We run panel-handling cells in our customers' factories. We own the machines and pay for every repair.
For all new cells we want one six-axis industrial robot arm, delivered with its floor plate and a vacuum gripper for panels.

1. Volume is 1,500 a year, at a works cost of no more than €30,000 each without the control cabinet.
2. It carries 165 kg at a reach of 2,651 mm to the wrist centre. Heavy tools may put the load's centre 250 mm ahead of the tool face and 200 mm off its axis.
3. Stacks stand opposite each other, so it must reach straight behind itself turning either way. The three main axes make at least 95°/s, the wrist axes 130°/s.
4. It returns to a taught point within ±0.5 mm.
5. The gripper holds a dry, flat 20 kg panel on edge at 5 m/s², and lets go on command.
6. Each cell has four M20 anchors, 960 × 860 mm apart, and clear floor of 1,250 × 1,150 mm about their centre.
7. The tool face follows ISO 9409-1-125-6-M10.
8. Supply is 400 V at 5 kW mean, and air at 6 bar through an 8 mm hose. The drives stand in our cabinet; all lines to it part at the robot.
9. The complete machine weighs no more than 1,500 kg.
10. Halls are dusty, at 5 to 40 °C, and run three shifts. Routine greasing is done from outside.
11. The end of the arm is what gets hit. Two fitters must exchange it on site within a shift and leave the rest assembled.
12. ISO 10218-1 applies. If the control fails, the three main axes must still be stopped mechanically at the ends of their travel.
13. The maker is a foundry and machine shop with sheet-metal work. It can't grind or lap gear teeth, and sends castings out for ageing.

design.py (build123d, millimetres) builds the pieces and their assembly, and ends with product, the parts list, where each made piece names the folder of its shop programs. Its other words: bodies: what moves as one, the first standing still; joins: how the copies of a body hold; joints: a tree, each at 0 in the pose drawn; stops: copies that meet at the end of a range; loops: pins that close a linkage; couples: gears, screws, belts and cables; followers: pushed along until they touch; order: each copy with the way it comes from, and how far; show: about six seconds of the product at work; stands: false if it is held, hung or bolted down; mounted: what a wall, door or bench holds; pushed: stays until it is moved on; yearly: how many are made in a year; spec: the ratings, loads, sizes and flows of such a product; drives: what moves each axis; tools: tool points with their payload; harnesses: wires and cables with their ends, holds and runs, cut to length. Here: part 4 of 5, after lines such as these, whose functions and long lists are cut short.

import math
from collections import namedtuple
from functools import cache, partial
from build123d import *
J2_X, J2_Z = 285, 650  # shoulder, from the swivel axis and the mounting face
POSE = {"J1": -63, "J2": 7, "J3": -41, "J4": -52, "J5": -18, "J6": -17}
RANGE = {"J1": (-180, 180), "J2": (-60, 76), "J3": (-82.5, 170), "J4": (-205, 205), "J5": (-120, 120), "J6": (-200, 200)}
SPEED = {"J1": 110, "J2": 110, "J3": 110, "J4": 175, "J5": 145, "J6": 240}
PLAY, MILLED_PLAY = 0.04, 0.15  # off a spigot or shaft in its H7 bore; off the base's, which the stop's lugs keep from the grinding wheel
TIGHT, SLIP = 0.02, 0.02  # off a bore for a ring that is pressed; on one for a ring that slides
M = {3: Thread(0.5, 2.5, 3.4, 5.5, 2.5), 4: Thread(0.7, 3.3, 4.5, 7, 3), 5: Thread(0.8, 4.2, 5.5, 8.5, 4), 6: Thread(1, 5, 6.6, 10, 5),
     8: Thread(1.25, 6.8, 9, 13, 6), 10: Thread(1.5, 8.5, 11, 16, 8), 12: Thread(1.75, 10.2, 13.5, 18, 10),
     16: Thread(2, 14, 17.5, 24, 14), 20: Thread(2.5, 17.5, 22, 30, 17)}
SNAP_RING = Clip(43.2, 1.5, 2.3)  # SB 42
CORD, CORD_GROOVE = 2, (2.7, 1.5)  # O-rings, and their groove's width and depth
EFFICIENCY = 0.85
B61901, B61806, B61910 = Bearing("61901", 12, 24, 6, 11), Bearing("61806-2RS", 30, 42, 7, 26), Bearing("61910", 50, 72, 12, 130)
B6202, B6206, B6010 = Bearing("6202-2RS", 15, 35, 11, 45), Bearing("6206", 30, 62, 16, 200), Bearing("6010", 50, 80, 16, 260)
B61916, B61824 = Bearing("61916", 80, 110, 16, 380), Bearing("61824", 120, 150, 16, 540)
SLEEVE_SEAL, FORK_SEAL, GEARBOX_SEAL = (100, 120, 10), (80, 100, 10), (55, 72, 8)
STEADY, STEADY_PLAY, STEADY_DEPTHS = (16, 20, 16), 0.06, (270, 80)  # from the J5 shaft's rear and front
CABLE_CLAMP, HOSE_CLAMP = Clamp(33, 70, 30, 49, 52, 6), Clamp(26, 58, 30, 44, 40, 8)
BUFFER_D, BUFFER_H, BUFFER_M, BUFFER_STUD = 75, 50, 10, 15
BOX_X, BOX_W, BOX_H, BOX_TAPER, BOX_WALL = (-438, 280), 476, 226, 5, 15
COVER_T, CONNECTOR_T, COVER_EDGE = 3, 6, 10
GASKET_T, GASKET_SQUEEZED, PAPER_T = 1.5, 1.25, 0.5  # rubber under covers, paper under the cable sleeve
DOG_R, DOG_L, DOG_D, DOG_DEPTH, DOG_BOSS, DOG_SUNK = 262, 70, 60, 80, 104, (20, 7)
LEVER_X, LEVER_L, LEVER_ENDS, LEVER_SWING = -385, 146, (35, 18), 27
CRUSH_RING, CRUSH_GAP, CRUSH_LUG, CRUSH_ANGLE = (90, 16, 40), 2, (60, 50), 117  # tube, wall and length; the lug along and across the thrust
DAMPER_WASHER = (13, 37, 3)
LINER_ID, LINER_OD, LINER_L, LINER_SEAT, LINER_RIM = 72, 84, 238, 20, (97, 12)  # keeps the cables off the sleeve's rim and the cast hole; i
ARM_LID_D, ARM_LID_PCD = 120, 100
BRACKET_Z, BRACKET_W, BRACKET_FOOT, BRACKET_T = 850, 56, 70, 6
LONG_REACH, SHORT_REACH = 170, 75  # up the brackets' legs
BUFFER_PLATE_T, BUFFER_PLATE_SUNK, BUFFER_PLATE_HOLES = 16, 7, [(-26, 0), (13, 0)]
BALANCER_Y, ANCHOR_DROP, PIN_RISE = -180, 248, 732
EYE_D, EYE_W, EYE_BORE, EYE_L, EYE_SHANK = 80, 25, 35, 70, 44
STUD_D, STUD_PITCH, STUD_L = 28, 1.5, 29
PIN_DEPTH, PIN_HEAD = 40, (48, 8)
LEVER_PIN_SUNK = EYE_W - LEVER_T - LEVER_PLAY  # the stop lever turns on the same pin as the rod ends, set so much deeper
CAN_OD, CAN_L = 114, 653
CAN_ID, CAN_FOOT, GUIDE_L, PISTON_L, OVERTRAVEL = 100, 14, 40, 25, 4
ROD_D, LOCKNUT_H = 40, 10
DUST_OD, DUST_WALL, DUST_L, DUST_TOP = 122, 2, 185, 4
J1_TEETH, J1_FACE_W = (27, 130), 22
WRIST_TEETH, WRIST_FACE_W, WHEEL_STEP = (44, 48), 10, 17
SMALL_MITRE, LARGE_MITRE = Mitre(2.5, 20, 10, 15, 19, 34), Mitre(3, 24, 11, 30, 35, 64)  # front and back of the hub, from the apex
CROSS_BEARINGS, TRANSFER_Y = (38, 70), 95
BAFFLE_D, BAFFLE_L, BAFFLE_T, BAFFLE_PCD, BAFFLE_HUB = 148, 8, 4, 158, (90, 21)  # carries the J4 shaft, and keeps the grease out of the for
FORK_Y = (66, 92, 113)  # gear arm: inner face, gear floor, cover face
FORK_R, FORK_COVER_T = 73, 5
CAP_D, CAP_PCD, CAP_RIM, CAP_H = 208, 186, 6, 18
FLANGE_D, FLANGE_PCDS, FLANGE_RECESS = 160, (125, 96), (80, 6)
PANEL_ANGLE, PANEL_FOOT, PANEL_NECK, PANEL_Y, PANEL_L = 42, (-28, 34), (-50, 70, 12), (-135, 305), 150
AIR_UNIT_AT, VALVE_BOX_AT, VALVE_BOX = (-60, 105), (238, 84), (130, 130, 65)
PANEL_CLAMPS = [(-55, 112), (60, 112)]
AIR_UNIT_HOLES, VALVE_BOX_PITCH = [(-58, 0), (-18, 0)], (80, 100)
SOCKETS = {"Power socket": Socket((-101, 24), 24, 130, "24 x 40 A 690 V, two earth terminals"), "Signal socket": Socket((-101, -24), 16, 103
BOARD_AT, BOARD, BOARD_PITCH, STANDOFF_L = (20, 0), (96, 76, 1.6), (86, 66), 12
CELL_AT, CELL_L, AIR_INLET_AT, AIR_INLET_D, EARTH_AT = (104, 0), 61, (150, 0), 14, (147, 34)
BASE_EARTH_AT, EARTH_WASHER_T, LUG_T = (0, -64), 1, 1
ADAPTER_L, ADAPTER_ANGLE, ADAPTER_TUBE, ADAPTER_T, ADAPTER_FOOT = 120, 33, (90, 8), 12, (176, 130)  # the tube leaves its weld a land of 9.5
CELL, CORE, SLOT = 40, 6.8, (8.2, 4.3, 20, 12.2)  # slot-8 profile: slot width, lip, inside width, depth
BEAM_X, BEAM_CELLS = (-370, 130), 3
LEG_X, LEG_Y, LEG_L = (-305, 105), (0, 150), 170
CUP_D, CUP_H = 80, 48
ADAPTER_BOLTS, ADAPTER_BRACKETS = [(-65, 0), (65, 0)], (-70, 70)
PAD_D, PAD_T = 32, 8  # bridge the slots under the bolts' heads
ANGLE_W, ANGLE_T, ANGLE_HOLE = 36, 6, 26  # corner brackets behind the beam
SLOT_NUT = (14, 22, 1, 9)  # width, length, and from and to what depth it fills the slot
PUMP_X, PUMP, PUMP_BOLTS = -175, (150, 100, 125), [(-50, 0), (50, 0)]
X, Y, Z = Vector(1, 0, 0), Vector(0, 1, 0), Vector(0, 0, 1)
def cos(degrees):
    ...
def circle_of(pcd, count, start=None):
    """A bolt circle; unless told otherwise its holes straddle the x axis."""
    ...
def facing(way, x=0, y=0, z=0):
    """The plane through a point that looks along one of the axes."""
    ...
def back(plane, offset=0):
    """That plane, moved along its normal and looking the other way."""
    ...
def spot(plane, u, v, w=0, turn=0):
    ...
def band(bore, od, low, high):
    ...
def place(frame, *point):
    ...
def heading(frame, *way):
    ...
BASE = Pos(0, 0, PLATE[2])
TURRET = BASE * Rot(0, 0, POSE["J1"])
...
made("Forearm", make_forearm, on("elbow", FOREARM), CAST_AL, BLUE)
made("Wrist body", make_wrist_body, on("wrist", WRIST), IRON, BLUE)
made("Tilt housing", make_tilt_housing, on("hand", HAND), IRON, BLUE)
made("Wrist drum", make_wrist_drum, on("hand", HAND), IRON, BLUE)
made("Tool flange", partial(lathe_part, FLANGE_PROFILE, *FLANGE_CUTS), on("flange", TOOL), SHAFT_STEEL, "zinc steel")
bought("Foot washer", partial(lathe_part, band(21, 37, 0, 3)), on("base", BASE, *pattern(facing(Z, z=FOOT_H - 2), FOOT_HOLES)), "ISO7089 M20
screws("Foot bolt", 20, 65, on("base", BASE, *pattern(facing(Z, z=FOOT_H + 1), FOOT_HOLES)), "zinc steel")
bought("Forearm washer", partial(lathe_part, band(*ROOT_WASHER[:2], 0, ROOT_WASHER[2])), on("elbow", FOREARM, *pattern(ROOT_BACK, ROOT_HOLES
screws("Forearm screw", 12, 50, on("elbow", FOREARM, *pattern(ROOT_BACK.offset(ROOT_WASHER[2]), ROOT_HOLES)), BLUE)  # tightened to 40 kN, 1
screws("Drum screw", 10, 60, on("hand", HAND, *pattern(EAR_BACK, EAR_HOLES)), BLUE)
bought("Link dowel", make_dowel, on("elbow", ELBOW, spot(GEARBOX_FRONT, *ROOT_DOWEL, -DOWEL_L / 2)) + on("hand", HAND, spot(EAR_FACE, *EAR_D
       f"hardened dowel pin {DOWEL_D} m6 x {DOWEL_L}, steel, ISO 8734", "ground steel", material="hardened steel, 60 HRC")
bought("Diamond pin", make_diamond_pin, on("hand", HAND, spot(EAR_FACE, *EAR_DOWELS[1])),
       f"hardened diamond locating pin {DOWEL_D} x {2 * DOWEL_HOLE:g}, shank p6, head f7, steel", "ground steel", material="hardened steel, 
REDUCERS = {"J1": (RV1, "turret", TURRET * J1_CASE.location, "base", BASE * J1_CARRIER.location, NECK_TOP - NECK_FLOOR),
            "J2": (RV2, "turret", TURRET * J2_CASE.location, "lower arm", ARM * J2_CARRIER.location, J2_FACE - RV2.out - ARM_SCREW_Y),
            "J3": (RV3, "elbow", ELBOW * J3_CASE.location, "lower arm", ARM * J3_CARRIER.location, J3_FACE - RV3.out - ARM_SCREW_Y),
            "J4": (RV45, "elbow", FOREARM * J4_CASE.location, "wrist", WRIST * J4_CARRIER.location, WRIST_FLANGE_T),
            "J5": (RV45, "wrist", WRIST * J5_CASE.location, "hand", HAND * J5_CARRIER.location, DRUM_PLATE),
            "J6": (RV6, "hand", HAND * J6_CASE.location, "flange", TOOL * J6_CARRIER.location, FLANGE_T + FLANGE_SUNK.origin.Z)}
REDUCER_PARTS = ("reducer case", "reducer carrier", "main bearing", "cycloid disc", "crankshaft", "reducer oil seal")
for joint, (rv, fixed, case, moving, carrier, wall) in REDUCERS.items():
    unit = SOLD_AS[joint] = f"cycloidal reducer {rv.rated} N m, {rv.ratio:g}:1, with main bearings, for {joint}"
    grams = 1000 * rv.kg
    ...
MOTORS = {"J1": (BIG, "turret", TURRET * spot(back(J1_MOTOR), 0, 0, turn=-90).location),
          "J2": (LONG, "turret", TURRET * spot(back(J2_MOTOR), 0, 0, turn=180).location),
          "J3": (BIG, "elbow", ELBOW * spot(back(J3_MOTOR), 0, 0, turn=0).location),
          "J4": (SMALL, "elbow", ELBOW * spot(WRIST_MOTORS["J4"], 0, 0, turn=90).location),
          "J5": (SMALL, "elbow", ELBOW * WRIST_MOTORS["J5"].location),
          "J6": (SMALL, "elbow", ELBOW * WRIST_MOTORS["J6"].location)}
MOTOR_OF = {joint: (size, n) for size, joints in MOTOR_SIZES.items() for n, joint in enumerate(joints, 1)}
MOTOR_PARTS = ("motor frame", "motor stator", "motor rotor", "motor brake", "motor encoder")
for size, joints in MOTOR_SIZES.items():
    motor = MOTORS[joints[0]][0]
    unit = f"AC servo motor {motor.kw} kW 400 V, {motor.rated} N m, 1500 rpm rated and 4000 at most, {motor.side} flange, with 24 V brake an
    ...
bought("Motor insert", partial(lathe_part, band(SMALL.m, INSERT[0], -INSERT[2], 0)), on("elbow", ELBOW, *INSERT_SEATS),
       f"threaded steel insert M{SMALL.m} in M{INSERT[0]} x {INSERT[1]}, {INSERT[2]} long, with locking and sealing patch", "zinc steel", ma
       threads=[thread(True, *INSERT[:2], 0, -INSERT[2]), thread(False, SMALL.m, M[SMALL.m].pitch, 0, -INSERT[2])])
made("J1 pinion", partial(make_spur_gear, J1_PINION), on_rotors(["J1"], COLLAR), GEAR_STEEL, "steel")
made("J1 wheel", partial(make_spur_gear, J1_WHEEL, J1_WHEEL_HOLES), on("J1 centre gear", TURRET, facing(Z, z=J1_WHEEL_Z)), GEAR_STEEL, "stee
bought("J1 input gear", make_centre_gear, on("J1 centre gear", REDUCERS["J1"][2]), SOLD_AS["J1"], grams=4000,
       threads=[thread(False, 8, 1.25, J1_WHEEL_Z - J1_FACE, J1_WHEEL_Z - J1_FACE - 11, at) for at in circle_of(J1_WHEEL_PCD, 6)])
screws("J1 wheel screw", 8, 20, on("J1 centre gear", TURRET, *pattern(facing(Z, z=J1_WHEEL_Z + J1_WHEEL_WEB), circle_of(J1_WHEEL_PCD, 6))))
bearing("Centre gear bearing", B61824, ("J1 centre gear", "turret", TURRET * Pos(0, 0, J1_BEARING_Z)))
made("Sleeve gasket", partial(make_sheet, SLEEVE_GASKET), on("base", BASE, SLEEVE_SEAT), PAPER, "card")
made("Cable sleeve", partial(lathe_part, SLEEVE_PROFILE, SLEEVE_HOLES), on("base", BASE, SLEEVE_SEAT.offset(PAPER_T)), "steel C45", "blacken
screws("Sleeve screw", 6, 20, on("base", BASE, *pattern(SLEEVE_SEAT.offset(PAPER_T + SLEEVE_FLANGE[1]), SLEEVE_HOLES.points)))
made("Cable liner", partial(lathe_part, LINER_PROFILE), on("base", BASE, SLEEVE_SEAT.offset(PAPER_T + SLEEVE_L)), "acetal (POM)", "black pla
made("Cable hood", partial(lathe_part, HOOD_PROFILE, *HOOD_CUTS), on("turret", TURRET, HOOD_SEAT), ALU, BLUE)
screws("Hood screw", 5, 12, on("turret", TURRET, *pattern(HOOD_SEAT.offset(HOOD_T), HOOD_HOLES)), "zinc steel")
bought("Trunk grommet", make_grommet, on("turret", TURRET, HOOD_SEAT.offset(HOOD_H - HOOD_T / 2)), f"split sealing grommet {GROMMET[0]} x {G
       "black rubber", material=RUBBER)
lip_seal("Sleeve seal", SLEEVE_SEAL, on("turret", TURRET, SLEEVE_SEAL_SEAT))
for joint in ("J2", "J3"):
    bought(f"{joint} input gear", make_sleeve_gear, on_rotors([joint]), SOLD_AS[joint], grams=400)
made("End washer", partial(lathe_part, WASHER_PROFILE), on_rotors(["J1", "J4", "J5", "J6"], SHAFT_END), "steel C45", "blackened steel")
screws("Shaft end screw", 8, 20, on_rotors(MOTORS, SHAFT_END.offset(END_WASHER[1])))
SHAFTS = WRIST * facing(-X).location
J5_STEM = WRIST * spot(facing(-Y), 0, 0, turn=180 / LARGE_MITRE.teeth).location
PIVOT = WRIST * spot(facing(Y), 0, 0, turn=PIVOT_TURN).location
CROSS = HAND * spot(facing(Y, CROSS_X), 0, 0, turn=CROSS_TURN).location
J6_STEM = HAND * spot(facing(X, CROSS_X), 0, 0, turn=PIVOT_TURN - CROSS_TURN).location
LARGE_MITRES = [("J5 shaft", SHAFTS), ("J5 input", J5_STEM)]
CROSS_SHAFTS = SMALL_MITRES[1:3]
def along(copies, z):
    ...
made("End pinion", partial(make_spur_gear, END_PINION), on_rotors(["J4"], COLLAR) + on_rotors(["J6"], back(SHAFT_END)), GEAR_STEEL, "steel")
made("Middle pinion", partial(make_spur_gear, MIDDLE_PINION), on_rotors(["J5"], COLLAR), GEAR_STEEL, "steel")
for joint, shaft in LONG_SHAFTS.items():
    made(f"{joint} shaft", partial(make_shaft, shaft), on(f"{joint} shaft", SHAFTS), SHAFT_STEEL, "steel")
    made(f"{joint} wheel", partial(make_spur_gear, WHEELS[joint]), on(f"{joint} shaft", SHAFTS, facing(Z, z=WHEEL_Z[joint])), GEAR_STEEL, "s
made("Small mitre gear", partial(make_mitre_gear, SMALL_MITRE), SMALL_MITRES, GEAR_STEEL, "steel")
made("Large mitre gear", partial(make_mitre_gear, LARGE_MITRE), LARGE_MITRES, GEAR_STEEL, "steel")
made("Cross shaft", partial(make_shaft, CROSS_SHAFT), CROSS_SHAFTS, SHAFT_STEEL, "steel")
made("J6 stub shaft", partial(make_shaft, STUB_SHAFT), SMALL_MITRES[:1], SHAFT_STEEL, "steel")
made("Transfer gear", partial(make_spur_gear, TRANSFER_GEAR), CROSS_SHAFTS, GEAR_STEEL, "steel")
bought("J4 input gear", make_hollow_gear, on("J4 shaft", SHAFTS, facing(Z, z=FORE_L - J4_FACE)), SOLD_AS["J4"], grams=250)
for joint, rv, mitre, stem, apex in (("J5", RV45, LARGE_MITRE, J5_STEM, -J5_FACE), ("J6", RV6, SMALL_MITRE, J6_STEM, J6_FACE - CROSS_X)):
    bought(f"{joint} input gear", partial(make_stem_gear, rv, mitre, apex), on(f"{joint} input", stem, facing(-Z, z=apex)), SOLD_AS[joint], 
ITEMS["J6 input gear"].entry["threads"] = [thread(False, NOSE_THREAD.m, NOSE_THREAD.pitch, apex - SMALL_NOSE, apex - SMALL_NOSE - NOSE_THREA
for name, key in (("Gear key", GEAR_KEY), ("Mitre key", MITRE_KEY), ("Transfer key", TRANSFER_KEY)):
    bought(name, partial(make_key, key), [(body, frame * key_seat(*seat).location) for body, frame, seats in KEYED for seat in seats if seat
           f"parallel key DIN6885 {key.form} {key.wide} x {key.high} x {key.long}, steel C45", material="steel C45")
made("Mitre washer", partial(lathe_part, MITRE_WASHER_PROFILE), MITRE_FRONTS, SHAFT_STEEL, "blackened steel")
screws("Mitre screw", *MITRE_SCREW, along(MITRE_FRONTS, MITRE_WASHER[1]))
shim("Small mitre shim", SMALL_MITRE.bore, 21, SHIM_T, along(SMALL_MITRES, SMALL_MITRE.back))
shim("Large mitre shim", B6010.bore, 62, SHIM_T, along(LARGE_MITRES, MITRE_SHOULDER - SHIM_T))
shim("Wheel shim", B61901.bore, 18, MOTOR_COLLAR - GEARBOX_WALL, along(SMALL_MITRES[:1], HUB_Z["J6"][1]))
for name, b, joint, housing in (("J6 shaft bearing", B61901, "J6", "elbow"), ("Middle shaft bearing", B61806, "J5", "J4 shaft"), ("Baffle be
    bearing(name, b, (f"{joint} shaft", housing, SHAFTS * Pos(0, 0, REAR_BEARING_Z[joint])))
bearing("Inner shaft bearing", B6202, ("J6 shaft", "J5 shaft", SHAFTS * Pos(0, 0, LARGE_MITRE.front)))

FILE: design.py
bearing("Drive bearing", B6010, *((body, "wrist", at) for body, at in along(LARGE_MITRES, MITRE_SHOULDER)))
bearing("J4 shaft bearing", B6010, ("J4 shaft", "elbow", FOREARM * J4_BEARING.location))
bought("Steady bush", partial(lathe_part, stepped(STEADY[0] + PLAY, (STEADY[1] + 2 * TIGHT, 0, STEADY[2]))), on("J5 shaft", SHAFTS, *BUSH_SEATS),
       "sintered bronze bush {} x {} x {}".format(*STEADY), "bronze", material="sintered bronze")
made("Grease baffle", partial(lathe_part, BAFFLE_PROFILE, *BAFFLE_CUTS), on("elbow", FOREARM, ROOT_MOUTH), ALU, "aluminium")
bought("Baffle O ring", partial(make_o_ring, BAFFLE_GROOVE[0]), on("elbow", FOREARM, ROOT_MOUTH.offset(BAFFLE_GROOVE[1] + BAFFLE_GROOVE[2] / 2)),
       f"O-ring {BAFFLE_GROOVE[0]:g} x {CORD} NBR 70", "black rubber", material=RUBBER)
screws("Baffle screw", 4, 12, on("elbow", FOREARM, *pattern(ROOT_MOUTH.offset(BAFFLE_T), BAFFLE_HOLES)))
# The J4 shaft passes both seals at 10.2 m/s, on tracks that are induction hardened and ground; each lip faces its grease.
lip_seal("Gearbox seal", GEARBOX_SEAL, on("elbow", FOREARM, ROOT_MOUTH.offset(SEAL_FLOOR), J4_SEAL_SEAT), "FKM")
bearing("Cross shaft bearing", B6206, *((body, housing, at * Pos(0, 0, z)) for (body, at), housing in zip(CROSS_SHAFTS, ("wrist", "hand")) for z in CROSS_BEARINGS))
bearing("Fork bearing", B61916, ("wrist", "hand", HAND * facing(Y, y=FORK_Y[1] - B61916.width).location))
lip_seal("Fork seal", FORK_SEAL, on("hand", HAND, facing(Y, y=FORK_Y[0])))
bought("Middle bearing snap ring", partial(make_circlip, SNAP_RING, True), on("J4 shaft", SHAFTS, facing(Z, z=SNAP_RING_Z)), f"snap ring for bores SB {B61806.od} x {SNAP_RING.t}",
       "blackened steel", material="spring steel", flexible=True)
circlip("Gear circlip", 30, along(CROSS_SHAFTS, TRANSFER_GEAR.high) + along(LARGE_MITRES[:1], HUB_Z["J5"][1]))
circlip("J4 wheel circlip", 50, on("J4 shaft", SHAFTS, facing(Z, z=HUB_Z["J4"][1])))
circlip("Cross bearing circlip", 62, along([("wrist", PIVOT), ("hand", CROSS)], TRANSFER_HUB), inside=True)
circlip("Drive bearing circlip", 80, along([("wrist", SHAFTS), ("wrist", J5_STEM)], LARGE_MITRE.back) + on("elbow", FOREARM, back(J4_BEARING)), inside=True)

# ---------------------------------------------------------------- balancer
CAN = TURRET * Pos(J2_X, BALANCER_Y, J2_Z - ANCHOR_DROP) * Rot(0, math.degrees(math.atan2(PIN_AT.X, PIN_AT.Z)), 0)
ROD = CAN * Pos(0, 0, PIN_AT.length - ANCHOR_DROP - PIN_RISE)
PIVOTS = on("turret", TURRET, ANCHOR) + on("lower arm", ARM, ARM_PIN)
ROD_END = f"heavy rod end {EYE_BORE}, M{STUD_D} x {STUD_PITCH} female, 80 kN"
GAS_SPRING = f"nitrogen gas spring {CAN_OD} x {ROD_D}, stroke 175, length {ROD_TOP + OVERTRAVEL - EYE_L}, 19750 N"
bought("Balancer can", make_gas_cylinder, on("balancer can", CAN), GAS_SPRING, BLUE, grams=15000, threads=[thread(True, STUD_D, STUD_PITCH, STUD_TIPS[0], EYE_L)])
bought("Balancer rod", make_gas_rod, on("balancer rod", ROD), GAS_SPRING, "chrome", grams=3900, threads=[thread(True, STUD_D, STUD_PITCH, STUD_TIPS[1], ROD_TOP)])
made("Dust tube", partial(lathe_part, band(DUST_OD - 2 * DUST_WALL, DUST_OD, 0, DUST_L)), on("balancer rod", ROD, facing(Z, z=ROD_TOP - DUST_L)), STEEL, "#16294d paint")
made("Dust tube lid", partial(make_sheet, DUST_DISC), on("balancer rod", ROD, facing(Z, z=ROD_TOP)), STEEL, "#16294d paint")
bought("Rod locknut", partial(make_hexagon, 41, STUD_D, LOCKNUT_H), on("balancer rod", ROD, facing(Z, z=ROD_TOP + DUST_TOP)), f"thin nut M{STUD_D} x {STUD_PITCH}",
       material="steel C45", threads=[thread(False, STUD_D, STUD_PITCH, 0, LOCKNUT_H)])
bought("Rod end", make_rod_end, on("balancer can", CAN) + on("balancer rod", ROD, facing(-Z, z=ANCHOR_DROP + PIN_RISE)), ROD_END, "#c9a53a paint", grams=950,
       threads=[thread(False, STUD_D, STUD_PITCH, EYE_L, EYE_L - STUD_L)])
bought("Rod end ball", make_rod_end_ball, along(PIVOTS, EYE_W / 2), ROD_END, grams=150)

# ---------------------------------------------------------------- pivots and stops
LEVER_PIVOT, DAMPERS, RING_BORE = on("base", BASE, LEVER_SEAT.offset(-LEVER_PIN_SUNK)), on("base", BASE, *DAMPER_SEATS), CRUSH_RING[0] - 2 * CRUSH_RING[1]
made("Pivot pin", partial(lathe_part, PIN_PROFILE), PIVOTS + LEVER_PIVOT, SHAFT_STEEL, "blackened steel")
screws("Pivot screw", 12, 90, along(PIVOTS + LEVER_PIVOT, EYE_W + PIN_HEAD[1]))
made("Stop lever", partial(make_sheet, STOP_LEVER), on("stop lever", BASE, LEVER_SEAT), "wear steel 450 HB", "blackened steel")
made("Crush ring", partial(lathe_part, band(RING_BORE, CRUSH_RING[0], 0, CRUSH_RING[2])), DAMPERS, STOP_STEEL, "zinc steel")
bought("Stop damper", partial(lathe_part, band(12, RING_BORE + 0.5, 0, CRUSH_RING[2])), DAMPERS,
       f"polyurethane sleeve 12 x {RING_BORE + 0.5} x {CRUSH_RING[2]}, 95 Shore A", "black rubber", grams=125)
bought("Damper washer", partial(lathe_part, band(*DAMPER_WASHER[:2], 0, DAMPER_WASHER[2])), along(DAMPERS, CRUSH_RING[2]), "large washer DIN 9021 M12, steel", "zinc steel", material=STEEL)
screws("Damper screw", 12, 60, along(DAMPERS, CRUSH_RING[2] + DAMPER_WASHER[2]), "zinc steel")
made("Stop dog", partial(lathe_part, DOG_PROFILE), on("turret", TURRET, DOG_SEAT), SHAFT_STEEL, "blackened steel")
screws("Stop dog screw", 12, 160, on("turret", TURRET, DOG_SEAT.offset(DOG_L - DOG_SUNK[1])))
made("Buffer plate", partial(make_sheet, BUFFER_PLATE), on("elbow", ELBOW, FIN_END), STOP_STEEL, "zinc steel")
screws("Buffer plate screw", 6, 25, on("elbow", ELBOW, *pattern(FIN_END.offset(BUFFER_PLATE_T - BUFFER_PLATE_SUNK), BUFFER_PLATE_HOLES)))
bought("Stop buffer", make_buffer, on("turret", TURRET, *J2_STOPS) + on("elbow", ELBOW, J3_STOP, FIN_END.offset(BUFFER_PLATE_T)),
       f"solid polyurethane stop buffer {BUFFER_D} x {BUFFER_H}, 95 Shore A, M{BUFFER_M} stud", "black rubber",
       grams=350, threads=[thread(True, BUFFER_M, M[BUFFER_M].pitch, 0, -BUFFER_STUD)])

# Each reducer is filled on its input side and has an outlet beyond its discs; J4's are the wrist body's ports. The grease isn't drawn
GREASE_PORTS = [("turret", TURRET, TURRET_PORTS), ("lower arm", ARM, ARM_PORTS), ("elbow", ELBOW, ELBOW_PORTS), ("elbow", FOREARM, FORE_PORTS),
                ("wrist", WRIST, WRIST_PORTS), ("hand", HAND, TILT_PORTS), ("base", BASE, BASE_PORTS), ("hand", HAND * Pos(0, -CAP_H - 2, 0), DRUM_PORTS),
                ("flange", TOOL, FLANGE_PORTS), ("elbow", FOREARM, FORE_WEB)]
bought("Plug extension", make_plug_extension, on("hand", HAND, DRUM_BACK), f"hexagon grease extension M10 x 1, {CAP_H + 2} long", "zinc steel", material="steel C45",
       threads=[thread(True, 10, 1, 0, -8), thread(False, 10, 1, CAP_H + 2, CAP_H - 9)])
bought("Grease plug", make_grease_plug, [c for body, frame, ports in GREASE_PORTS for c in on(body, frame, *(port.at for port in ports))], "taper screw plug DIN 906 M10 x 1, with sealing patch", "zinc steel",
       grams=4, threads=[thread(True, 10, 1, 0, -8)])

# ---------------------------------------------------------------- covers
REAR_IN, REAR_OUT = REAR_WALL.offset(GASKET_SQUEEZED), REAR_WALL.offset(GASKET_SQUEEZED + CONNECTOR_T)
made("Front gasket", partial(make_sheet, FRONT_GASKET), on("base", BASE, FRONT_WALL), RUBBER, "black rubber")
made("Front cover", partial(make_sheet, FRONT_PLATE), on("base", BASE, FRONT_WALL.offset(GASKET_SQUEEZED)), STEEL, BLUE)
screws("Front cover screw", 6, 16, on("base", BASE, *pattern(FRONT_WALL.offset(GASKET_SQUEEZED + COVER_T), FRONT_HOLES)), "zinc steel")
made("Rear gasket", partial(make_sheet, REAR_GASKET), on("base", BASE, REAR_WALL), RUBBER, "black rubber")
made("Connector plate", partial(make_sheet, CONNECTOR_PLATE), on("base", BASE, REAR_IN), STEEL, BLUE)
screws("Connector plate screw", 6, 16, on("base", BASE, *pattern(REAR_OUT, REAR_HOLES)), "zinc steel")
made("Arm lid", partial(make_sheet, ARM_LID), on("lower arm", ARM, *ARM_LIDS), STEEL, BLUE)
screws("Arm lid screw", 6, 12, on("lower arm", ARM, *(p for lid in ARM_LIDS for p in pattern(lid.offset(COVER_T), circle_of(ARM_LID_PCD, 4)))), "zinc steel")
made("Gear arm gasket", partial(make_sheet, FORK_GASKET), on("hand", HAND, FORK_FACE), RUBBER, "black rubber")
made("Gear arm cover", partial(make_sheet, FORK_COVER), on("hand", HAND, FORK_FACE.offset(GASKET_SQUEEZED)), ALU, BLUE)
screws("Gear arm screw", 6, 16, on("hand", HAND, *pattern(FORK_FACE.offset(GASKET_SQUEEZED + FORK_COVER_T), FORK_HOLES)), BLUE)
made("Drum cap", partial(lathe_part, CAP_PROFILE, CAP_HOLES, CAP_EYE), on("hand", HAND, DRUM_BACK), ALU, BLUE)
screws("Drum cap screw", 6, 16, on("hand", HAND, *pattern(DRUM_BACK.offset(CAP_RIM), circle_of(CAP_PCD, 6))), BLUE)

# ---------------------------------------------------------------- electrics and air
def inside(u, v):
    return back(spot(REAR_IN, u, v))


BOARD_PLANE = inside(*BOARD_AT).offset(STANDOFF_L)
PLATE_FRAME = ELBOW * spot(ROOF, PANEL_FOOT[0], -ELBOW_PARTING).location

PANEL = PLATE_FRAME * leg_face(VALVE_PLATE).location
BRACKETS = [(body, frame * spot(pad, -12, 0).location) for body, frame, pad in (("turret", TURRET, DECK_PAD), ("lower arm", ARM, ARM_PAD), ("lower arm", ARM, HUB_PAD))]
ON_BRACKETS = [(body, at * spot(back(leg_face(LONG_BRACKET), -BRACKET_T), 0, -up, turn=90).location) for (body, at), up in zip(BRACKETS, (SHORT_REACH, LONG_REACH, SHORT_REACH))]
ON_PANEL = on("elbow", PANEL, *(spot(facing(-Z, *at, -BRACKET_T), 0, 0, turn=90) for at in PANEL_CLAMPS))
CLAMPS = [*on("base", BASE, BASE_CLAMP), *ON_BRACKETS, *ON_PANEL, *on("base", BASE, inside(*CELL_AT))]
for name, socket in SOCKETS.items():
    bought(name, partial(make_base_socket, socket), on("base", BASE, spot(REAR_OUT, *socket.at)), f"heavy-duty bulkhead connector {socket.size} B, {socket.poles}", "grey paint",
           grams=20 * socket.size)
screws("Socket screw", 4, 10, on("base", BASE, *pattern(REAR_OUT.offset(5), SOCKET_HOLES)), "zinc steel")
bought("Air inlet", make_air_inlet, on("base", BASE, spot(REAR_OUT, *AIR_INLET_AT)), "bulkhead push-in fitting for 8 mm hose, M14 x 1", "brass", grams=35,
       threads=[thread(True, AIR_INLET_D, 1, 0, -20)])
bought("Air inlet nut", partial(make_hexagon, 17, AIR_INLET_D, 4), on("base", BASE, inside(*AIR_INLET_AT)), "panel nut M14 x 1", "brass", grams=4, threads=[thread(False, AIR_INLET_D, 1, 0, 4)])
made("Encoder board", partial(make_sheet, BOARD_SHEET), on("base", BASE, BOARD_PLANE), "FR4", "green plastic")
bought("Board standoff", partial(make_hexagon, 5.5, 3, STANDOFF_L), on("base", BASE, *pattern(inside(*BOARD_AT), BOARD_HOLES)), f"hexagon standoff M3 x {STANDOFF_L}", "brass",
       material="brass C360", threads=[thread(False, 3, 0.5, 0, STANDOFF_L)])
screws("Standoff screw", 3, 10, on("base", BASE, *pattern(spot(REAR_OUT, *BOARD_AT), BOARD_HOLES)), "zinc steel")
screws("Board screw", 3, 6, on("base", BASE, *pattern(BOARD_PLANE.offset(BOARD[2]), BOARD_HOLES)), "zinc steel")
bought("Backup battery", partial(lathe_part, stepped(0, (CABLE_CLAMP.bore, -CELL_L / 2, CELL_L / 2))), on("base", CLAMPS[-1][1], facing(Y, z=CABLE_CLAMP.high / 2)),
       "lithium cell ER34615 3.6 V with PTC fuse and leads", "#6a3d9a plastic", grams=110)
for name, bore, places in (("Trunk clamp", 27, CLAMPS[:2]), ("Arm clamp", 22, CLAMPS[2:5]), ("Branch clamp", 12, CLAMPS[5:6]), ("Battery clamp", CABLE_CLAMP.bore, CLAMPS[6:])):
    bought(name, partial(make_block_clamp, CABLE_CLAMP._replace(bore=bore)), places, f"two-part cable clamp block, {bore} mm", "black plastic", material="PP")
screws("Base clamp screw", 6, 60, through(CLAMPS[:1], CABLE_CLAMP.high, CLAMP_HOLES), "zinc steel")
screws("Clamp screw", 6, 55, through(CLAMPS[1:], CABLE_CLAMP.high, CLAMP_HOLES), "zinc steel")
EARTHS = on("base", BASE, inside(*EARTH_AT), back(spot(REAR_WALL, *BASE_EARTH_AT), -BOX_WALL * cos(BOX_TAPER)))
bought("Earth washer", partial(lathe_part, band(6.4, 11, 0, EARTH_WASHER_T)), EARTHS, "serrated lock washer DIN 6798 A M6", "zinc steel", material="spring steel")
bought("Earth screw", partial(make_cap_screw, 6, 8), along(EARTHS, EARTH_WASHER_T + LUG_T), "ISO4762 M6x8", "zinc steel")
made("Short bracket", partial(make_bracket, SHORT_BRACKET), BRACKETS[::2], STEEL, BLACK)
made("Long bracket", partial(make_bracket, LONG_BRACKET), BRACKETS[1:2], STEEL, BLACK)
screws("Bracket screw", 8, 16, through(BRACKETS, BRACKET_T, LONG_BRACKET.foot_holes))
made("Valve plate", partial(make_bracket, VALVE_PLATE), on("elbow", PLATE_FRAME), STEEL, LIGHT)
screws("Valve plate screw", 8, 20, on("elbow", ELBOW, *pattern(ROOF.offset(BRACKET_T), ROOF_HOLES)), "zinc steel")
bought("Air service unit", make_air_unit, on("elbow", PANEL, facing(Z, *AIR_UNIT_AT)), "filter regulator with gauge, pressure switch and shut-off valve, G1/4, 10 bar", "#b9b4a8 paint",
       grams=1100, threads=[thread(False, 6, 1, 0, 12, at) for at in AIR_UNIT_HOLES])
bought("Valve box", partial(make_cased_unit, VALVE_BOX, VALVE_BOX_HOLES, 6), on("elbow", PANEL, facing(Z, *VALVE_BOX_AT)), "enclosed valve terminal with 2 solenoid valves, 24 V 4 W",
       "#6f86a8 paint", grams=1200, threads=[thread(False, 6, 1, 0, 14, at) for at in VALVE_BOX_HOLES])
screws("Unit screw", 6, 16, on("elbow", PANEL, *(facing(-Z, *at, -BRACKET_T) for at in VALVE_PLATE.leg_holes)), "zinc steel")

# ---------------------------------------------------------------- gripper: z up from the adapter's foot, x along the beam
GRIP = TOOL * Pos(0, 0, ADAPTER_L) * Rot(0, ADAPTER_ANGLE, 0) * Rot(180, 0, -90)
BEAM_BOTTOM = -ADAPTER_T - BEAM_CELLS * CELL
LEG_BOTTOM = BEAM_BOTTOM - CELL - LEG_L
LEGS = [(x, y) for y in LEG_Y for x in LEG_X]
PROFILE_ALU = "aluminium 6063-T6"
made("Adapter flange", partial(lathe_part, ADAPTER_PROFILE, *ADAPTER_CUTS), on("flange", TOOL), ALU, LIGHT)
made("Adapter tube", make_adapter_tube, on("flange", TOOL), ALU, LIGHT)
made("Adapter foot", partial(make_sheet, ADAPTER_PLATE), on("flange", GRIP, facing(Z, z=-ADAPTER_T)), ALU, LIGHT)
bought("Tool dowel", partial(lathe_part, stepped(0, (10 + TIGHT / 2, 0, 16), lead=1)), on("flange", TOOL, facing(Z, *FLANGE_DOWEL, -8)), "ISO2338 10x16")
screws("Tool screw", 10, 25, on("flange", TOOL, *pattern(facing(Z, z=ADAPTER_T), circle_of(FLANGE_PCDS[0], 6, 0))), "zinc steel")
made("Gripper beam", partial(make_profile, BEAM), on("flange", GRIP, facing(X, z=BEAM_BOTTOM + BEAM_CELLS * CELL / 2)), PROFILE_ALU, "aluminium")
made("Gripper cross arm", partial(make_profile, CROSS_ARM), on("flange", GRIP, *(facing(Y, x, 0, BEAM_BOTTOM - CELL / 2) for x in LEG_X)), PROFILE_ALU, "aluminium")
made("Gripper post", partial(make_profile, LEG), on("flange", GRIP, *pattern(facing(Z, z=LEG_BOTTOM), LEGS)), PROFILE_ALU, "aluminium")
bought("Suction cup", make_suction_cup, on("flange", GRIP, *pattern(facing(Z, z=LEG_BOTTOM), LEGS)), f"flat suction cup {CUP_D} mm on an M8 holder with side port", "#b5b2aa rubber",
       grams=70, threads=[thread(True, 8, 1.25, 0, 16)])
bought("Vacuum generator", partial(make_cased_unit, PUMP, PUMP_BOLTS, 8), on("flange", GRIP, facing(Z, PUMP_X, 0, -ADAPTER_T)), "multi-stage vacuum ejector with check valve, blow-off port and vacuum switch, 24 V 1 W",
       "#45433f paint", grams=1400, threads=[thread(False, 8, 1.25, 0, 14, at) for at in PUMP_BOLTS])
FRAME_BOLTS = {("Beam bolt", 140): on("flange", GRIP, *pattern(facing(-Z, z=BEAM_BOTTOM), moved(PUMP_BOLTS, (PUMP_X, 0)) + ADAPTER_BOLTS)),
               ("Long post bolt", 180): on("flange", GRIP, *pattern(facing(Z, z=-ADAPTER_T), LEGS[:2])),
               ("Post bolt", 60): on("flange", GRIP, *pattern(facing(Z, z=BEAM_BOTTOM), LEGS[2:]))}
made("Bolt pad", partial(make_sheet, BOLT_PAD), sum(FRAME_BOLTS.values(), []), ALU, "aluminium")
for (name, length), seats in FRAME_BOLTS.items():
    screws(name, 8, length, along(seats, PAD_T), "zinc steel")
ANGLES = [*(GRIP * Pos(x, CELL / 2, BEAM_BOTTOM) for x in LEG_X), *(GRIP * Pos(x, CELL / 2, -ADAPTER_T) * Rot(0, 180, 0) for x in ADAPTER_BRACKETS)]
ANGLE_SEATS = [("flange", at * seat.location * Rot(0, 0, turn)) for seat, turn in zip(ANGLE_SCREWS, (0, 90)) for at in ANGLES]
bought("Corner bracket", make_corner_bracket, [("flange", at) for at in ANGLES], f"die-cast corner bracket {CELL} x {CELL} for slot-8 profile", "aluminium", material="aluminium A380")
bought("Slot nut", make_slot_nut, along(ANGLE_SEATS[:-2], -ANGLE_T), "slot-8 T-nut M8", "zinc steel", material="steel C45", threads=[thread(False, 8, 1.25, -SLOT_NUT[2], -SLOT_NUT[3])])
screws("Corner screw", 8, 16, ANGLE_SEATS, "zinc steel")
HOSE_CLAMPS = on("elbow", FOREARM, HOSE_POST) + on("flange", GRIP, spot(facing(X, BEAM.high, 0, -ADAPTER_T - CELL), 0, 0, turn=90))
bought("Hose clamp", partial(make_block_clamp, HOSE_CLAMP), HOSE_CLAMPS, f"two-part conduit clamp block, {HOSE_CLAMP.bore} mm", "aluminium", material=ALU)
screws("Hose clamp screw", 8, 60, through(HOSE_CLAMPS, HOSE_CLAMP.high, HOSE_HOLES), "zinc steel")


@cache
def shape(name):
    return ITEMS[name].make()


def fitted(name):
    return [at * shape(name) for _, at in ITEMS[name].copies]


# ================================================================ joints, drives and order of assembly
def copies(name, *numbers):
    """All copies of a piece, or those of the given numbers; a copy's or a group's own name stays."""
    return [f"{name}-{k}" for k in numbers or range(1, len(ITEMS[name].copies) + 1)] if name in ITEMS else [name]


def frame_of(copy):
    name, _, number = copy.rpartition("-")
    return ITEMS[name].copies[int(number) - 1][1]


def put(*names, way=1, travel=70):
    """One step; it comes from the +z (or, with -1, the -z) of its first copy, or from a given way."""
    listed = [copy for name in names for copy in copies(name)]
    return {"put": listed, "from": heading(frame_of(listed[0]), 0, 0, way) if way in (1, -1) else way, "travel": travel}


def aside(name, steps, way, travel, *onward):
    """A sub-assembly that is built on the bench and then fitted."""
    return [{"group": name, "steps": steps}, {"put": [f"@{name}"]} | ({"path": [[travel * v for v in way], *onward]} if onward else {"from": way, "travel": travel})]


def tucked(name, frame, travel):
    """Copies under an overhang: each comes in toward the frame's z axis, and then along its own."""
    def outward(copy):
        u, v, _ = (frame.inverse() * frame_of(copy)).position
        return heading(frame, *Vector(u, v, 0).normalized() * 400)
    return [{"put": [copy], "path": [heading(frame_of(copy), 0, 0, travel), outward(copy)]} for copy in copies(name)]


def rings(name, k=1):
    return [f"{name} inner ring-{k}", f"{name} outer ring-{k}"]


def fit_reducer(joint, *more, gear=False):
    parts = [f"{joint} {part}" for part in REDUCER_PARTS + ("input gear",) * gear]
    steps = [put(*parts), put(f"{joint} case O ring"), put(f"{joint} carrier O ring"), *more]
    return [*aside(f"{joint} reducer", steps, heading(REDUCERS[joint][2], 0, 0, -1), 200), put(f"{joint} case screw")]


def fit_motor(joint, *gear):
    k = list(MOTORS).index(joint)
    (size, n), out = MOTOR_OF[joint], heading(MOTORS[joint][2])
    steps = [put(*(f"{size} {part}-{n}" for part in MOTOR_PARTS)), put(f"{size} motor O ring-{n}"), *(put(copy, way=out) for copy in gear), put(f"Shaft end screw-{k + 1}")]
    bolts = copies(f"{size} motor screw", *range(4 * n - 3, 4 * n + 1))
    if joint not in ("J4", "J6"):
        return [*aside(f"{joint} motor", steps, [-v for v in out], 250), put(*bolts, travel=250)]
    over_hub = [heading(ELBOW, 0, 0, 29), heading(ELBOW, -300, 0, 0)]
    if joint == "J4":
        return [*aside("J4 motor", steps, BEHIND, 74, *over_hub), put(*bolts, travel=250)]
    return [*aside("J6 motor", steps, BEHIND, 29, *over_hub), {"put": bolts, "path": [heading(ELBOW, -170, 0, 0), *over_hub]}]


def keys(*numbers):
    return put(*copies("Gear key", *numbers), travel=10)


def small_mitre(k):
    return [put(f"Small mitre shim-{k}", way=-1), *(put(key, travel=10) for key in copies("Mitre key", 2 * k - 1, 2 * k)), put(f"Small mitre gear-{k}", way=-1),
            put(f"Mitre washer-{k}"), put(f"Mitre screw-{k}")]


def large_mitre(k):
    return [put(f"Large mitre gear-{k}"), put(f"Large mitre shim-{k}"), put(*rings("Drive bearing", k))]


def fit_cross_shaft(k):
    frame = CROSS_SHAFTS[k - 1][1]
    steps = [put(f"Cross shaft-{k}"), put(*rings("Cross shaft bearing", 2 * k - 1), way=-1), put(*rings("Cross shaft bearing", 2 * k)),
             *small_mitre(k + 1), put(f"Transfer key-{k}", travel=10)]
    return [*aside(f"cross shaft {k}", steps, heading(frame), 130), put(f"Cross bearing circlip-{k}")]


def clamp_steps(k, *held):
    clamp = ("Trunk clamp-1", "Trunk clamp-2", "Arm clamp-1", "Arm clamp-2", "Arm clamp-3", "Branch clamp-1", "Battery clamp-1")[k - 1]
    return [put(clamp, travel=30), *held, put(*copies("Clamp screw", 2 * k - 3, 2 * k - 2)) if k > 1 else put("Base clamp screw")]


def earth_steps(k):
    return [put(f"Earth {part}-{k}", travel=20) for part in ("washer", "screw")]


UP, DOWN, LEFT, RIGHT = [0, 0, 1], [0, 0, -1], heading(TURRET, 0, 1, 0), heading(TURRET, 0, -1, 0)
AHEAD, BEHIND = heading(FOREARM, 1, 0, 0), heading(FOREARM, -1, 0, 0)
BASE_UNIT = [put("Base"), put("Sleeve gasket"), put("Cable sleeve"), put("Sleeve screw"), put("Cable liner", travel=LINER_L + 10), *earth_steps(2),
             put("Stop lever"), put("Pivot pin-3"), put("Pivot screw-3", travel=100), put("Crush ring"), put("Stop damper"), put("Damper washer"), put("Damper screw")]
SWIVEL = [put("Turret"), put("Sleeve seal", travel=130), put(*rings("Centre gear bearing"), way=-1, travel=130),
          *fit_reducer("J1", put("J1 wheel"), put("J1 wheel screw"), gear=True), put("Stop dog", travel=100), put("Stop dog screw", travel=180),
          *aside("base", BASE_UNIT, DOWN, 250), put("J1 carrier screw")]
BALANCER = [put("Balancer can", "Balancer rod"),  # it is pinned on empty, and then charged
            *aside("dust tube", [put("Dust tube"), put("Dust tube lid")], heading(CAN), 240), put("Rod locknut"),
            *(put(f"Rod end-{k}", f"Rod end ball-{k}", way=-1) for k in (1, 2))]
WRIST_INPUT = [*large_mitre(1), *aside("stub shaft", [put("J6 stub shaft"), put(*rings("Inner shaft bearing"), way=-1)], AHEAD, 100), *small_mitre(1)]
MIDDLE_SHAFT = [put("J5 shaft"), *(put(f"Steady bush-{k}", travel=deep + 20) for k, deep in enumerate(STEADY_DEPTHS, 1)), put(*rings("Middle shaft bearing"))]
TILT = [put("Tilt housing"), put("Link dowel-2", "Diamond pin"), *fit_cross_shaft(2), *fit_reducer("J6", *small_mitre(4), gear=True),
        put("Tool flange"), put("J6 carrier screw"), put("Fork seal")]
WRIST_UNIT = [put("Wrist body"), *aside("wrist input", WRIST_INPUT, BEHIND, 250), put("Drive bearing circlip-1", travel=200), *fit_cross_shaft(1),
              *aside("J5 input mitre", large_mitre(2), heading(J5_STEM), 100), put("Drive bearing circlip-2"), *fit_reducer("J5", gear=True),
              *aside("tilt housing", TILT, heading(PIVOT), 200), put(*rings("Fork bearing")), put("Wrist drum", way=heading(J5_STEM), travel=120),
              put("J5 carrier screw"), put("Drum screw"), put("Plug extension"), put("Drum cap"), put("Drum cap screw"),
              put("Transfer gear-1"), put("Transfer gear-2"), put("Gear circlip-1", "Gear circlip-2"), put("Gear arm gasket"), put("Gear arm cover"), put("Gear arm screw")]
PLUGS = [put(plug, travel=40) for plug in copies("Grease plug")]
FOREARM_UNIT = [put("Forearm"), *PLUGS[-4:], put("Gearbox seal-2", travel=100), *aside("J4 shaft", [put("J4 shaft"), put(*rings("J4 shaft bearing"), way=-1), keys(1)], AHEAD, 750),
                put("Drive bearing circlip-3"), put("J4 input gear", way=-1), *fit_reducer("J4"),
                *aside("baffle", [put("Grease baffle"), put("Gearbox seal-1"), put("Baffle O ring", way=-1)], BEHIND, 90), put("Baffle screw"),
                put(*rings("Baffle bearing")), keys(2), put("J4 wheel"), put("J4 wheel circlip"),
                *aside("J5 shaft", MIDDLE_SHAFT, BEHIND, 950), put("Middle bearing snap ring"), keys(3), put("J5 wheel"), put("Gear circlip-3"),
                *aside("J6 shaft", [put("J6 shaft"), keys(4), put("J6 wheel"), put("Wheel shim"), put(*rings("J6 shaft bearing"))], BEHIND, 950),
                put("Hose clamp-1"), put(*copies("Hose clamp screw", 1, 2))]
SERVICES = [put("Valve plate"), put("Air service unit"), put("Valve box"), put("Unit screw"), *clamp_steps(5), *clamp_steps(6)]
CONNECTORS = [put("Connector plate"), put("Power socket", "Signal socket"), put("Socket screw"), put("Air inlet"), put("Air inlet nut"), put("Board standoff"),
              put("Standoff screw"), put("Encoder board"), put("Board screw"), *clamp_steps(7, put("Backup battery")), *earth_steps(1)]
FRAME = [put("Gripper beam"), put(*copies("Slot nut", 1, 2, 3, 4), way=heading(GRIP, 1, 0, 0), travel=460), put("Gripper cross arm", way=heading(GRIP, 0, 0, -1)),
         put(*copies("Slot nut", 5, 6), way=heading(GRIP, 0, 1, 0), travel=150), put("Gripper post", way=-1), put(*copies("Bolt pad", 5, 6, 7, 8)),
         put("Long post bolt", travel=190), put("Post bolt"), put("Corner bracket", way=heading(GRIP, 0, 1, 0), travel=50),
         put(*copies("Corner screw", 1, 2, 3, 4)), put(*copies("Corner screw", 5, 6)), put("Suction cup", way=-1), put("Vacuum generator"),
         put(*copies("Bolt pad", 1, 2)), put(*copies("Beam bolt", 1, 2), travel=150), put("Hose clamp-2"), put(*copies("Hose clamp screw", 3, 4))]

ORDER = [put("Floor plate"), *aside("swivel", SWIVEL, UP, 100), *tucked("Foot washer", BASE, 10), *tucked("Foot bolt", BASE, 95),
         *aside("hood", [put("Cable hood"), put("Trunk grommet")], UP, 40, heading(TURRET, 0, -400, 0)), put("Hood screw", travel=30),
         put("Short bracket-1"), put(*copies("Bracket screw", 1, 2)), *clamp_steps(2), *fit_motor("J1", "J1 pinion", "End washer-1"),
         *(step for k in (1, 2) for step in tucked(f"Stop buffer-{k}", REDUCERS["J2"][2], BUFFER_STUD + 1)), *PLUGS[:4],
         *fit_reducer("J2"), put("Lower arm", way=RIGHT, travel=400), put("J2 carrier screw"), *fit_motor("J2", "J2 input gear"),
         *aside("elbow", [put("Elbow housing"), *fit_reducer("J3"), put("Stop buffer-3"), put("Motor insert", travel=40)], LEFT, 300),
         put("J3 carrier screw"), *fit_motor("J3", "J3 input gear"),
         put("Link dowel-1"), *aside("forearm", FOREARM_UNIT, AHEAD, 150), *tucked("Forearm washer", SHAFTS, 110), *tucked("Forearm screw", SHAFTS, 110),
         *aside("wrist", WRIST_UNIT, AHEAD, 200), *tucked("J4 carrier screw", SHAFTS, 35),
         *fit_motor("J6", "End pinion-2", "End washer-4"), *fit_motor("J4", "End pinion-1", "End washer-2"), *fit_motor("J5", "Middle pinion", "End washer-3"),
         put("Buffer plate"), put("Buffer plate screw"), put("Stop buffer-4"),
         put("Arm lid"), put("Arm lid screw"), *aside("balancer", BALANCER, RIGHT, 200), put(*copies("Pivot pin", 1, 2)), put(*copies("Pivot screw", 1, 2), travel=100),
         put("Long bracket", "Short bracket-2"), put(*copies("Bracket screw", 3, 4, 5, 6)), *clamp_steps(3), *clamp_steps(4),
         *aside("services", SERVICES, heading(PLATE_FRAME), 100), put("Valve plate screw"),
         *clamp_steps(1), put("Rear gasket"), *aside("connector plate", CONNECTORS, heading(BASE * REAR_WALL.location), 120), put("Connector plate screw"),
         put("Front gasket"), put("Front cover"), put("Front cover screw"), *PLUGS[4:-4],
         put("Tool dowel"), *aside("adapter", [put("Adapter flange"), put("Adapter tube"), put("Adapter foot", way=-1)], heading(TOOL), 60), *tucked("Tool screw", TOOL, 27),
         *aside("gripper", FRAME, heading(GRIP, 0, 0, -1), 150), put(*copies("Bolt pad", 3, 4)), put(*copies("Beam bolt", 3, 4), travel=150),
         put(*copies("Corner screw", 7, 8))]


def hinge(name, fixed, moving, frame, *axis):
    joint = {"name": name, "type": "hinge", "on": fixed, "moves": moving, "at": place(frame), "axis": heading(frame, *axis)}
    return joint | {"range": [end - POSE[name] for end in RANGE[name]]} if name in RANGE else joint


def couple(follows, drive, ratio, *between, unit=False):
    return {"follows": follows, "drive": drive, "ratio": ratio, "between": list(between)} | ({"unit": True} if unit else {})


J1_STAGE, WRIST_STAGE = J1_TEETH[1] / J1_TEETH[0], WRIST_TEETH[1] / WRIST_TEETH[0]
# The ranges are the controller's; stops back both ends of J1, J2 and J3.
JOINTS = [hinge("J1", "base", "turret", REDUCERS["J1"][2]), hinge("J2", "turret", "lower arm", ARM, 0, 1, 0), hinge("J3", "lower arm", "elbow", ELBOW, 0, -1, 0),
          hinge("J4", "elbow", "wrist", REDUCERS["J4"][2], 0, 0, -1), hinge("J5", "wrist", "hand", HAND, 0, -1, 0), hinge("J6", "hand", "flange", REDUCERS["J6"][2], 0, 0, -1),
          *(hinge(f"{joint} rotor", body, f"{joint} rotor", at) for joint, (_, body, at) in MOTORS.items()),
          *(hinge(name, fixed, name, *axis) for name, fixed, *axis in (
              ("J1 centre gear", "turret", REDUCERS["J1"][2]), ("J4 shaft", "elbow", SHAFTS, 0, 0, -1), ("J5 shaft", "wrist", SHAFTS, 0, 0, -1),
              ("J6 shaft", "wrist", SHAFTS, 0, 0, -1), ("J5 input", "wrist", J5_STEM), ("J6 pivot shaft", "wrist", PIVOT), ("J6 cross shaft", "hand", CROSS), ("J6 input", "hand", J6_STEM))),
          hinge("stop lever", "base", "stop lever", BASE * LEVER_SEAT.location) | {"range": [-LEVER_SWING, LEVER_SWING]},
          hinge("balancer swing", "turret", "balancer can", CAN, 0, 1, 0),
          {"name": "balancer stroke", "type": "slide", "on": "balancer can", "moves": "balancer rod", "at": place(CAN, 0, 0, CAN_TOP), "axis": heading(CAN)}]
# The wrist is coupled: the J5 motor also turns with J4, and the J6 motor with J4 and J5, and the controller adds those turns.
COUPLES = [*(couple(shaft, joint, sign * REDUCERS[joint][0].ratio, f"{joint} input gear-1", f"{joint} crankshaft-1", unit=True) for joint, shaft, sign in (
               ("J1", "J1 centre gear", -1), ("J2", "J2 rotor", -1), ("J3", "J3 rotor", -1), ("J4", "J4 shaft", 1), ("J5", "J5 input", 1), ("J6", "J6 input", 1))),
           couple("J1 rotor", "J1 centre gear", J1_STAGE, "J1 pinion-1", "J1 wheel-1"),
           couple("J4 rotor", "J4 shaft", -WRIST_STAGE, "End pinion-1", "J4 wheel-1"),
           couple("J5 shaft", "J5 input", 1, "Large mitre gear-1", "Large mitre gear-2"),
           couple("J5 rotor", "J5 shaft", -WRIST_STAGE, "Middle pinion-1", "J5 wheel-1"),
           couple("J6 cross shaft", "J6 input", -1, "Small mitre gear-3", "Small mitre gear-4"),
           couple("J6 pivot shaft", "J6 cross shaft", -1, "Transfer gear-1", "Transfer gear-2"),
           couple("J6 shaft", "J6 pivot shaft", 1, "Small mitre gear-1", "Small mitre gear-2"),
           couple("J6 rotor", "J6 shaft", -WRIST_STAGE, "End pinion-2", "J6 wheel-1")]


def drive(k, joint):
    """What the motor gives through its gearing, up to the reducer's rating (2.5 times that in peaks).

    The rated torque holds to 1,500 rpm. The top speeds, 3,050 to 3,850 rpm, are for short moves; J2's back EMF is then 360 V.
    """
    motor, rv, (size, n) = MOTORS[joint][0], REDUCERS[joint][0], MOTOR_OF[joint]
    gain = rv.ratio * EFFICIENCY * {"J1": J1_STAGE, "J2": 1, "J3": 1}.get(joint, WRIST_STAGE)
    return {"joint": joint, "by": [f"{size} motor frame-{n}", f"{size} motor rotor-{n}"], "rated": round(min(motor.rated * gain, rv.rated)),
            "peak": round(min(motor.peak * gain, 2.5 * rv.rated)), "speed": SPEED[joint], "brake": True} | ({"with": f"J{k}"} if k > 3 else {})


def pressed(name, k, *seats):
    """A bearing on its shaft, and in its housing if that is named too; else the outer ring is a sliding fit."""
    return [[ring, seat, "press"] for ring, seat in zip(rings(name, k), seats)]


# The spur gears go on warm, over a key.
GEAR_SEATS = {"J4 shaft-1": ["J4 input gear-1", "J4 wheel-1"], "J5 shaft-1": ["J5 wheel-1"], "J6 shaft-1": ["J6 wheel-1"],
              "Cross shaft-1": ["Transfer gear-1"], "Cross shaft-2": ["Transfer gear-2"]}
# The welds are MIG fillets, with a leg of 6 on the adapter. Pressed rings and dowels go in wet with retaining compound
JOINS = [*pressed("Centre gear bearing", 1, "J1 input gear-1", "Turret-1"), *pressed("Fork bearing", 1, "Wrist body-1", "Tilt housing-1"),
         *pressed("Inner shaft bearing", 1, "J6 stub shaft-1", "Large mitre gear-1"), *pressed("J6 shaft bearing", 1, "J6 shaft-1"),
         *pressed("Drive bearing", 1, "Large mitre gear-1"), *pressed("Drive bearing", 2, "Large mitre gear-2"), *pressed("Middle shaft bearing", 1, "J5 shaft-1"),
         *pressed("J4 shaft bearing", 1, "J4 shaft-1"), *pressed("Baffle bearing", 1, "J4 shaft-1"),
         *(join for k in range(4) for join in pressed("Cross shaft bearing", k + 1, f"Cross shaft-{k // 2 + 1}")),
         *([gear, shaft, "press"] for shaft, gears in GEAR_SEATS.items() for gear in gears),
         ["Link dowel-1", "Elbow housing-1", "press"], ["Link dowel-2", "Tilt housing-1", "press"], ["Diamond pin-1", "Tilt housing-1", "press"],
         ["Sleeve seal-1", "Turret-1", "press"], ["Fork seal-1", "Tilt housing-1", "press"], ["Tool dowel-1", "Tool flange-1", "press"],
         ["Cable liner-1", "Cable sleeve-1", "press"], *([bush, "J5 shaft-1", "press"] for bush in copies("Steady bush")),
         ["Gearbox seal-1", "Grease baffle-1", "press"], ["Gearbox seal-2", "Forearm-1", "press"], ["Trunk grommet-1", "Cable hood-1", "press"],
         *([f"Crush ring-{k}", f"Stop damper-{k}", "press"] for k in (1, 2)), ["Dust tube lid-1", "Dust tube-1", "weld"],
         ["Adapter tube-1", "Adapter flange-1", "weld"], ["Adapter foot-1", "Adapter tube-1", "weld"], ["Battery clamp-1", "Backup battery-1", "clamp"]]
BODIES = {}
for name, item in ITEMS.items():
    for k, (body, _) in enumerate(item.copies, 1):
        BODIES.setdefault(body, []).append(f"{name}-{k}")


# ================================================================ wiring
# Rails, all from the controller's cabinet through the base's sockets:
#   6 x 400 V three-phase from the servo drives, behind a 16 A breaker; each drive's overload trip is set to its motor and guards its wires: 22 A to J2 on 6 mm2,
#   18 A to J1 and J3 on 4 mm2, 9 A to J4-J6 on 2.5 mm2 (2.5 times that for under a second); the wires are PTFE, and the trunk's hose is polyamide, for the
#   bundle's heat; each motor, the base and the connector plate has its own earth;
#   24 V, 1 A a brake, fused at 2 A on the brake board: the stop circuit's two contactors cut drives and brakes, and the springs then hold;
#   5 V, 0.6 A and six serial pairs from the drives to the encoder board, and on to each encoder, with 3.6 V from the battery's fuse;
#   every screen has a pin of its own, FG, which the board's standoffs earth to the connector plate;
#   24 V, 0.5 A, fused at 1 A, two outputs and two inputs from the I/O board to the valve box, and on to the pressure switch and the ejector's vacuum switch;
#   air at 6 bar from the inlet through the service unit to the box's two 2/2 valves, both shut at rest: SUCK feeds the ejector's nozzle, and BLOW, by a hose
#   of its own, the cups' side of the check valve, which frees the panel with the suction off; the four cups hold 1,610 N at -0.8 bar;
#   a dry 25 kg panel on edge needs 1,480 N, at 5 m/s2, a friction of 0.5 and a safety factor of 2.
def end(copy, by, at, out, row=None, **more):
    """A plug or wire end, given in the coordinates of the copy that takes it."""
    frame = frame_of(copy)
    return {"on": copy, "by": by, "at": place(frame, *at), "out": heading(frame, *out), **({"row": heading(frame, *row)} if row else {}), **more}


def clamped(copy, clamp=CABLE_CLAMP):
    return {"by": copy, "at": place(frame_of(copy), 0, 0, clamp.high / 2), "along": heading(frame_of(copy), *Y)}


def breakout(frame, at, way):
    return {"at": place(frame, *at), "along": heading(frame, *way)}


def tied(copy, frame, at, way):
    return {"tie": copy, **breakout(frame, at, way)}


def run(start, length, stop, frame=None, *points, cover=None):
    via = [start, length, *(place(frame, *p) for p in points), stop]
    return {"via": via, "cover": cover} if cover else via


def hose(d, start, stop, material="PU"):
    return {"kind": f"{material} hose {d}x{d - 2}", "d": d, "from": start, "to": stop}


def cable(kind, d, start, stop, cores, first=1):
    """Its cores, and then its screen's drain wire, go to like pins from the first on."""
    colours = ("white", "brown", "green", "yellow", "grey", "pink")
    leads = [(net, colour, amps) for (net, amps), colour in zip(cores, colours)] + [("FG", "black", 0)] * ("screened" in kind)
    return {"kind": kind, "d": d, "from": start, "to": stop, "cores": [[net, str(pin), str(pin), *more] for pin, (net, *more) in enumerate(leads, first)]}


def on_board(ref):
    return {"board": "Encoder board-1", "ref": ref}


ARM_ENDS, ARM_WIRES, ARM_CABLES = {}, [["PE", f"power.{24 + k}", f"earth {k}.1", "6 mm2 green-yellow flex"] for k in (1, 2)], []
for k, (joint, (motor, _, _)) in enumerate(MOTORS.items()):
    (size, n), mm2 = MOTOR_OF[joint], motor.mm2
    ARM_ENDS |= {f"{joint} power": end(f"{size} motor brake-{n}", f"M{motor.plug} 6", sockets(motor)[0], X, keyed="by the length of its branch"),
                 f"{joint} encoder": end(f"{size} motor encoder-{n}", "M17 7", sockets(motor)[1], X, keyed="by the length of its branch"),
                 f"{joint} board": on_board(f"J{k + 2}") | {"keyed": "numbered sleeves"}}
    leads = [*((f"{joint} {phase}", f"{mm2} mm2 {colour} PTFE flex 600 V", motor.amps) for phase, colour in zip("UVW", ("brown", "black", "grey"))),
             ("PE", f"{mm2} mm2 green-yellow PTFE flex 600 V", 0)]
    ARM_WIRES += [[net, f"power.{4 * k + pin}", f"{joint} power.{pin}", wire, load] for pin, (net, wire, load) in enumerate(leads, 1)]
    ARM_WIRES += [[f"{joint} BRAKE{pole}", f"io.{8 + 2 * k + pin}", f"{joint} power.{4 + pin}", f"0.5 mm2 {colour} PTFE flex 600 V", 1] for pin, pole, colour in ((1, "+", "red"), (2, "-", "blue"))]
    ARM_CABLES.append(cable("3x2x0.14 screened twisted-pair torsion robot cable", 5, f"{joint} board", f"{joint} encoder",
                            [("+5V", 0.1), ("GND", 0.1), ("VBAT", 0), ("GND", 0), (f"PS{k + 1}_P", 0), (f"PS{k + 1}_N", 0)]))
POWER_PINS = {str(k + 1): place(frame_of("Power socket-1"), 10 * (k // 4 - 3), 7 * (k % 4 - 1.5), -12) for k in range(26)}
IO_PINS, LINK_PINS = ({str(k + 1): place(frame_of("Signal socket-1"), 5 * (k // 4) + x, 5 * (k % 4 - 1.5), -12) for k in range(20)} for x in (-35, 10))
MAIN_LEADS = {"J1": (150, 90, 90), "J2": (195, 95, 135), "J3": (150, 90, 90)}  # where the branch forks, and its two leads
WRIST_LEADS = {"J4": (280, 275), "J5": (160, 210), "J6": (325, 340)}
BOX_SIDE, BOX_PORT = VALVE_BOX[0] / 2, 24
ARM_HARNESS = {
    "name": "Arm",
    "after": "Rear gasket-1",  # its clamps are opened again to take it
    "ends": ARM_ENDS | {"power": end("Power socket-1", "ferrule", (0, 0, -12), -Z, X, pins=POWER_PINS), "io": end("Signal socket-1", "ferrule", (-25, 0, -12), -Z, X, pins=IO_PINS),
                        **{f"earth {k}": end(f"Earth screw-{k}", "ring M6", (0, 0, -LUG_T), -X, Z) for k in (1, 2)}, "air": end("Air inlet-1", "fitting", (0, 0, -20), -Z),
                        "service": end("Air service unit-1", "fitting", (-160, 0, 27), -X), "valves": end("Valve box-1", "M12 8", (BOX_SIDE, 30, BOX_PORT), X)},
    "holds": {"fan": breakout(BASE, (-275, 5, 95), (0.6, -0.75, -0.25)), "base": clamped("Trunk clamp-1"),
              "hood": {"by": "Trunk grommet-1", **breakout(frame_of("Trunk grommet-1"), (0, 0, 0), Z)}, "deck": clamped("Trunk clamp-2"), "turret": breakout(TURRET, (12, -215, 512), -Y),
              "arm": clamped("Arm clamp-1"), "hub": clamped("Arm clamp-2"), "elbow": clamped("Arm clamp-3"), "plate": clamped("Branch clamp-1"),
              "wrist": breakout(PANEL, (-10, PANEL_CLAMPS[0][1], -30), X), "arch": breakout(PANEL, (122, PANEL_CLAMPS[0][1] + 22, -33), (0.75, 0.65, -0.1)),
              **{joint: breakout(MOTORS[joint][2], (x, 85, -MOTORS[joint][0].brake), X) for joint, (x, *_) in MAIN_LEADS.items()}},

    "runs": [run("power", 195, "fan", cover="ties"), run("io", 215, "fan", cover="ties"), run("air", 260, "fan"), run("earth 1", 250, "fan"), run("earth 2", 185, "fan"),
             *(run(f"{joint} board", length, "fan") for joint, length in zip(MOTORS, 2 * (145, 155, 170))),
             # The service loop lies along the base's left wall, and lets the connector plate come out by 250 for the battery and the plugs.
             run("fan", 880, "base", BASE, (-215, -45, 50), (-165, 30, 25), (-110, 150, 25), (0, 195, 40), (130, 150, 90), cover="ties"),
             # Inside base and hood the wires and cables lie loose, laid straight with the axis at zero, so that each twists by itself over the whole metre.
             run("base", 1000, "hood", BASE, (150, -130, 100), (20, -180, 50), (-80, -120, 30), (-50, -35, 45), (0, 0, 130), (0, 0, 260)),
             run("hood", 205, "deck", cover="sleeve"),
             run("deck", 51, "turret", cover="sleeve"),
             run("turret", 175, "J1", cover="sleeve"), run("turret", 860, "J2", TURRET, (60, -260, 470), (110, -170, 450), (85, -10, 450), (25, 80, 475), (0, 170, 520), (0, 270, 520), cover="sleeve"),
             run("turret", 1280, "arm", TURRET, (-200, -290, 700), (100, -280, 1000), cover="sleeve"),
             run("arm", 305, "hub", cover="sleeve"), run("hub", 695, "elbow", ELBOW, (-50, -180, 120), (60, -180, 380), cover="sleeve"),
             run("elbow", 46, "wrist", cover="sleeve"), run("wrist", 71, "plate", cover="sleeve"), run("wrist", 325, "service"), run("plate", 68, "arch", cover="sleeve"),
             run("arch", 340, "valves"), run("arch", 640, "J3", PANEL, (160, 185, -55), (240, 200, -90), (320, 120, -180), cover="conduit 16"),
             *(run(joint, length, f"{joint} {plug}", cover="sleeve") for joint, (_, *lengths) in MAIN_LEADS.items() for plug, length in zip(("power", "encoder"), lengths)),
             *(run("wrist", length, f"{joint} {plug}", cover="sleeve") for joint, lengths in WRIST_LEADS.items() for plug, length in zip(("power", "encoder"), lengths))],
    "wires": ARM_WIRES,
    "cables": [*ARM_CABLES, hose(8, "air", "service", "PA12"),
               cable("6x0.25 screened torsion robot cable", 5.6, "io", "valves", [("+24V", 0.5), ("0V", 0.5), ("SUCK", 0.1), ("BLOW", 0.1), ("VACUUM OK", 0), ("AIR OK", 0)])]}
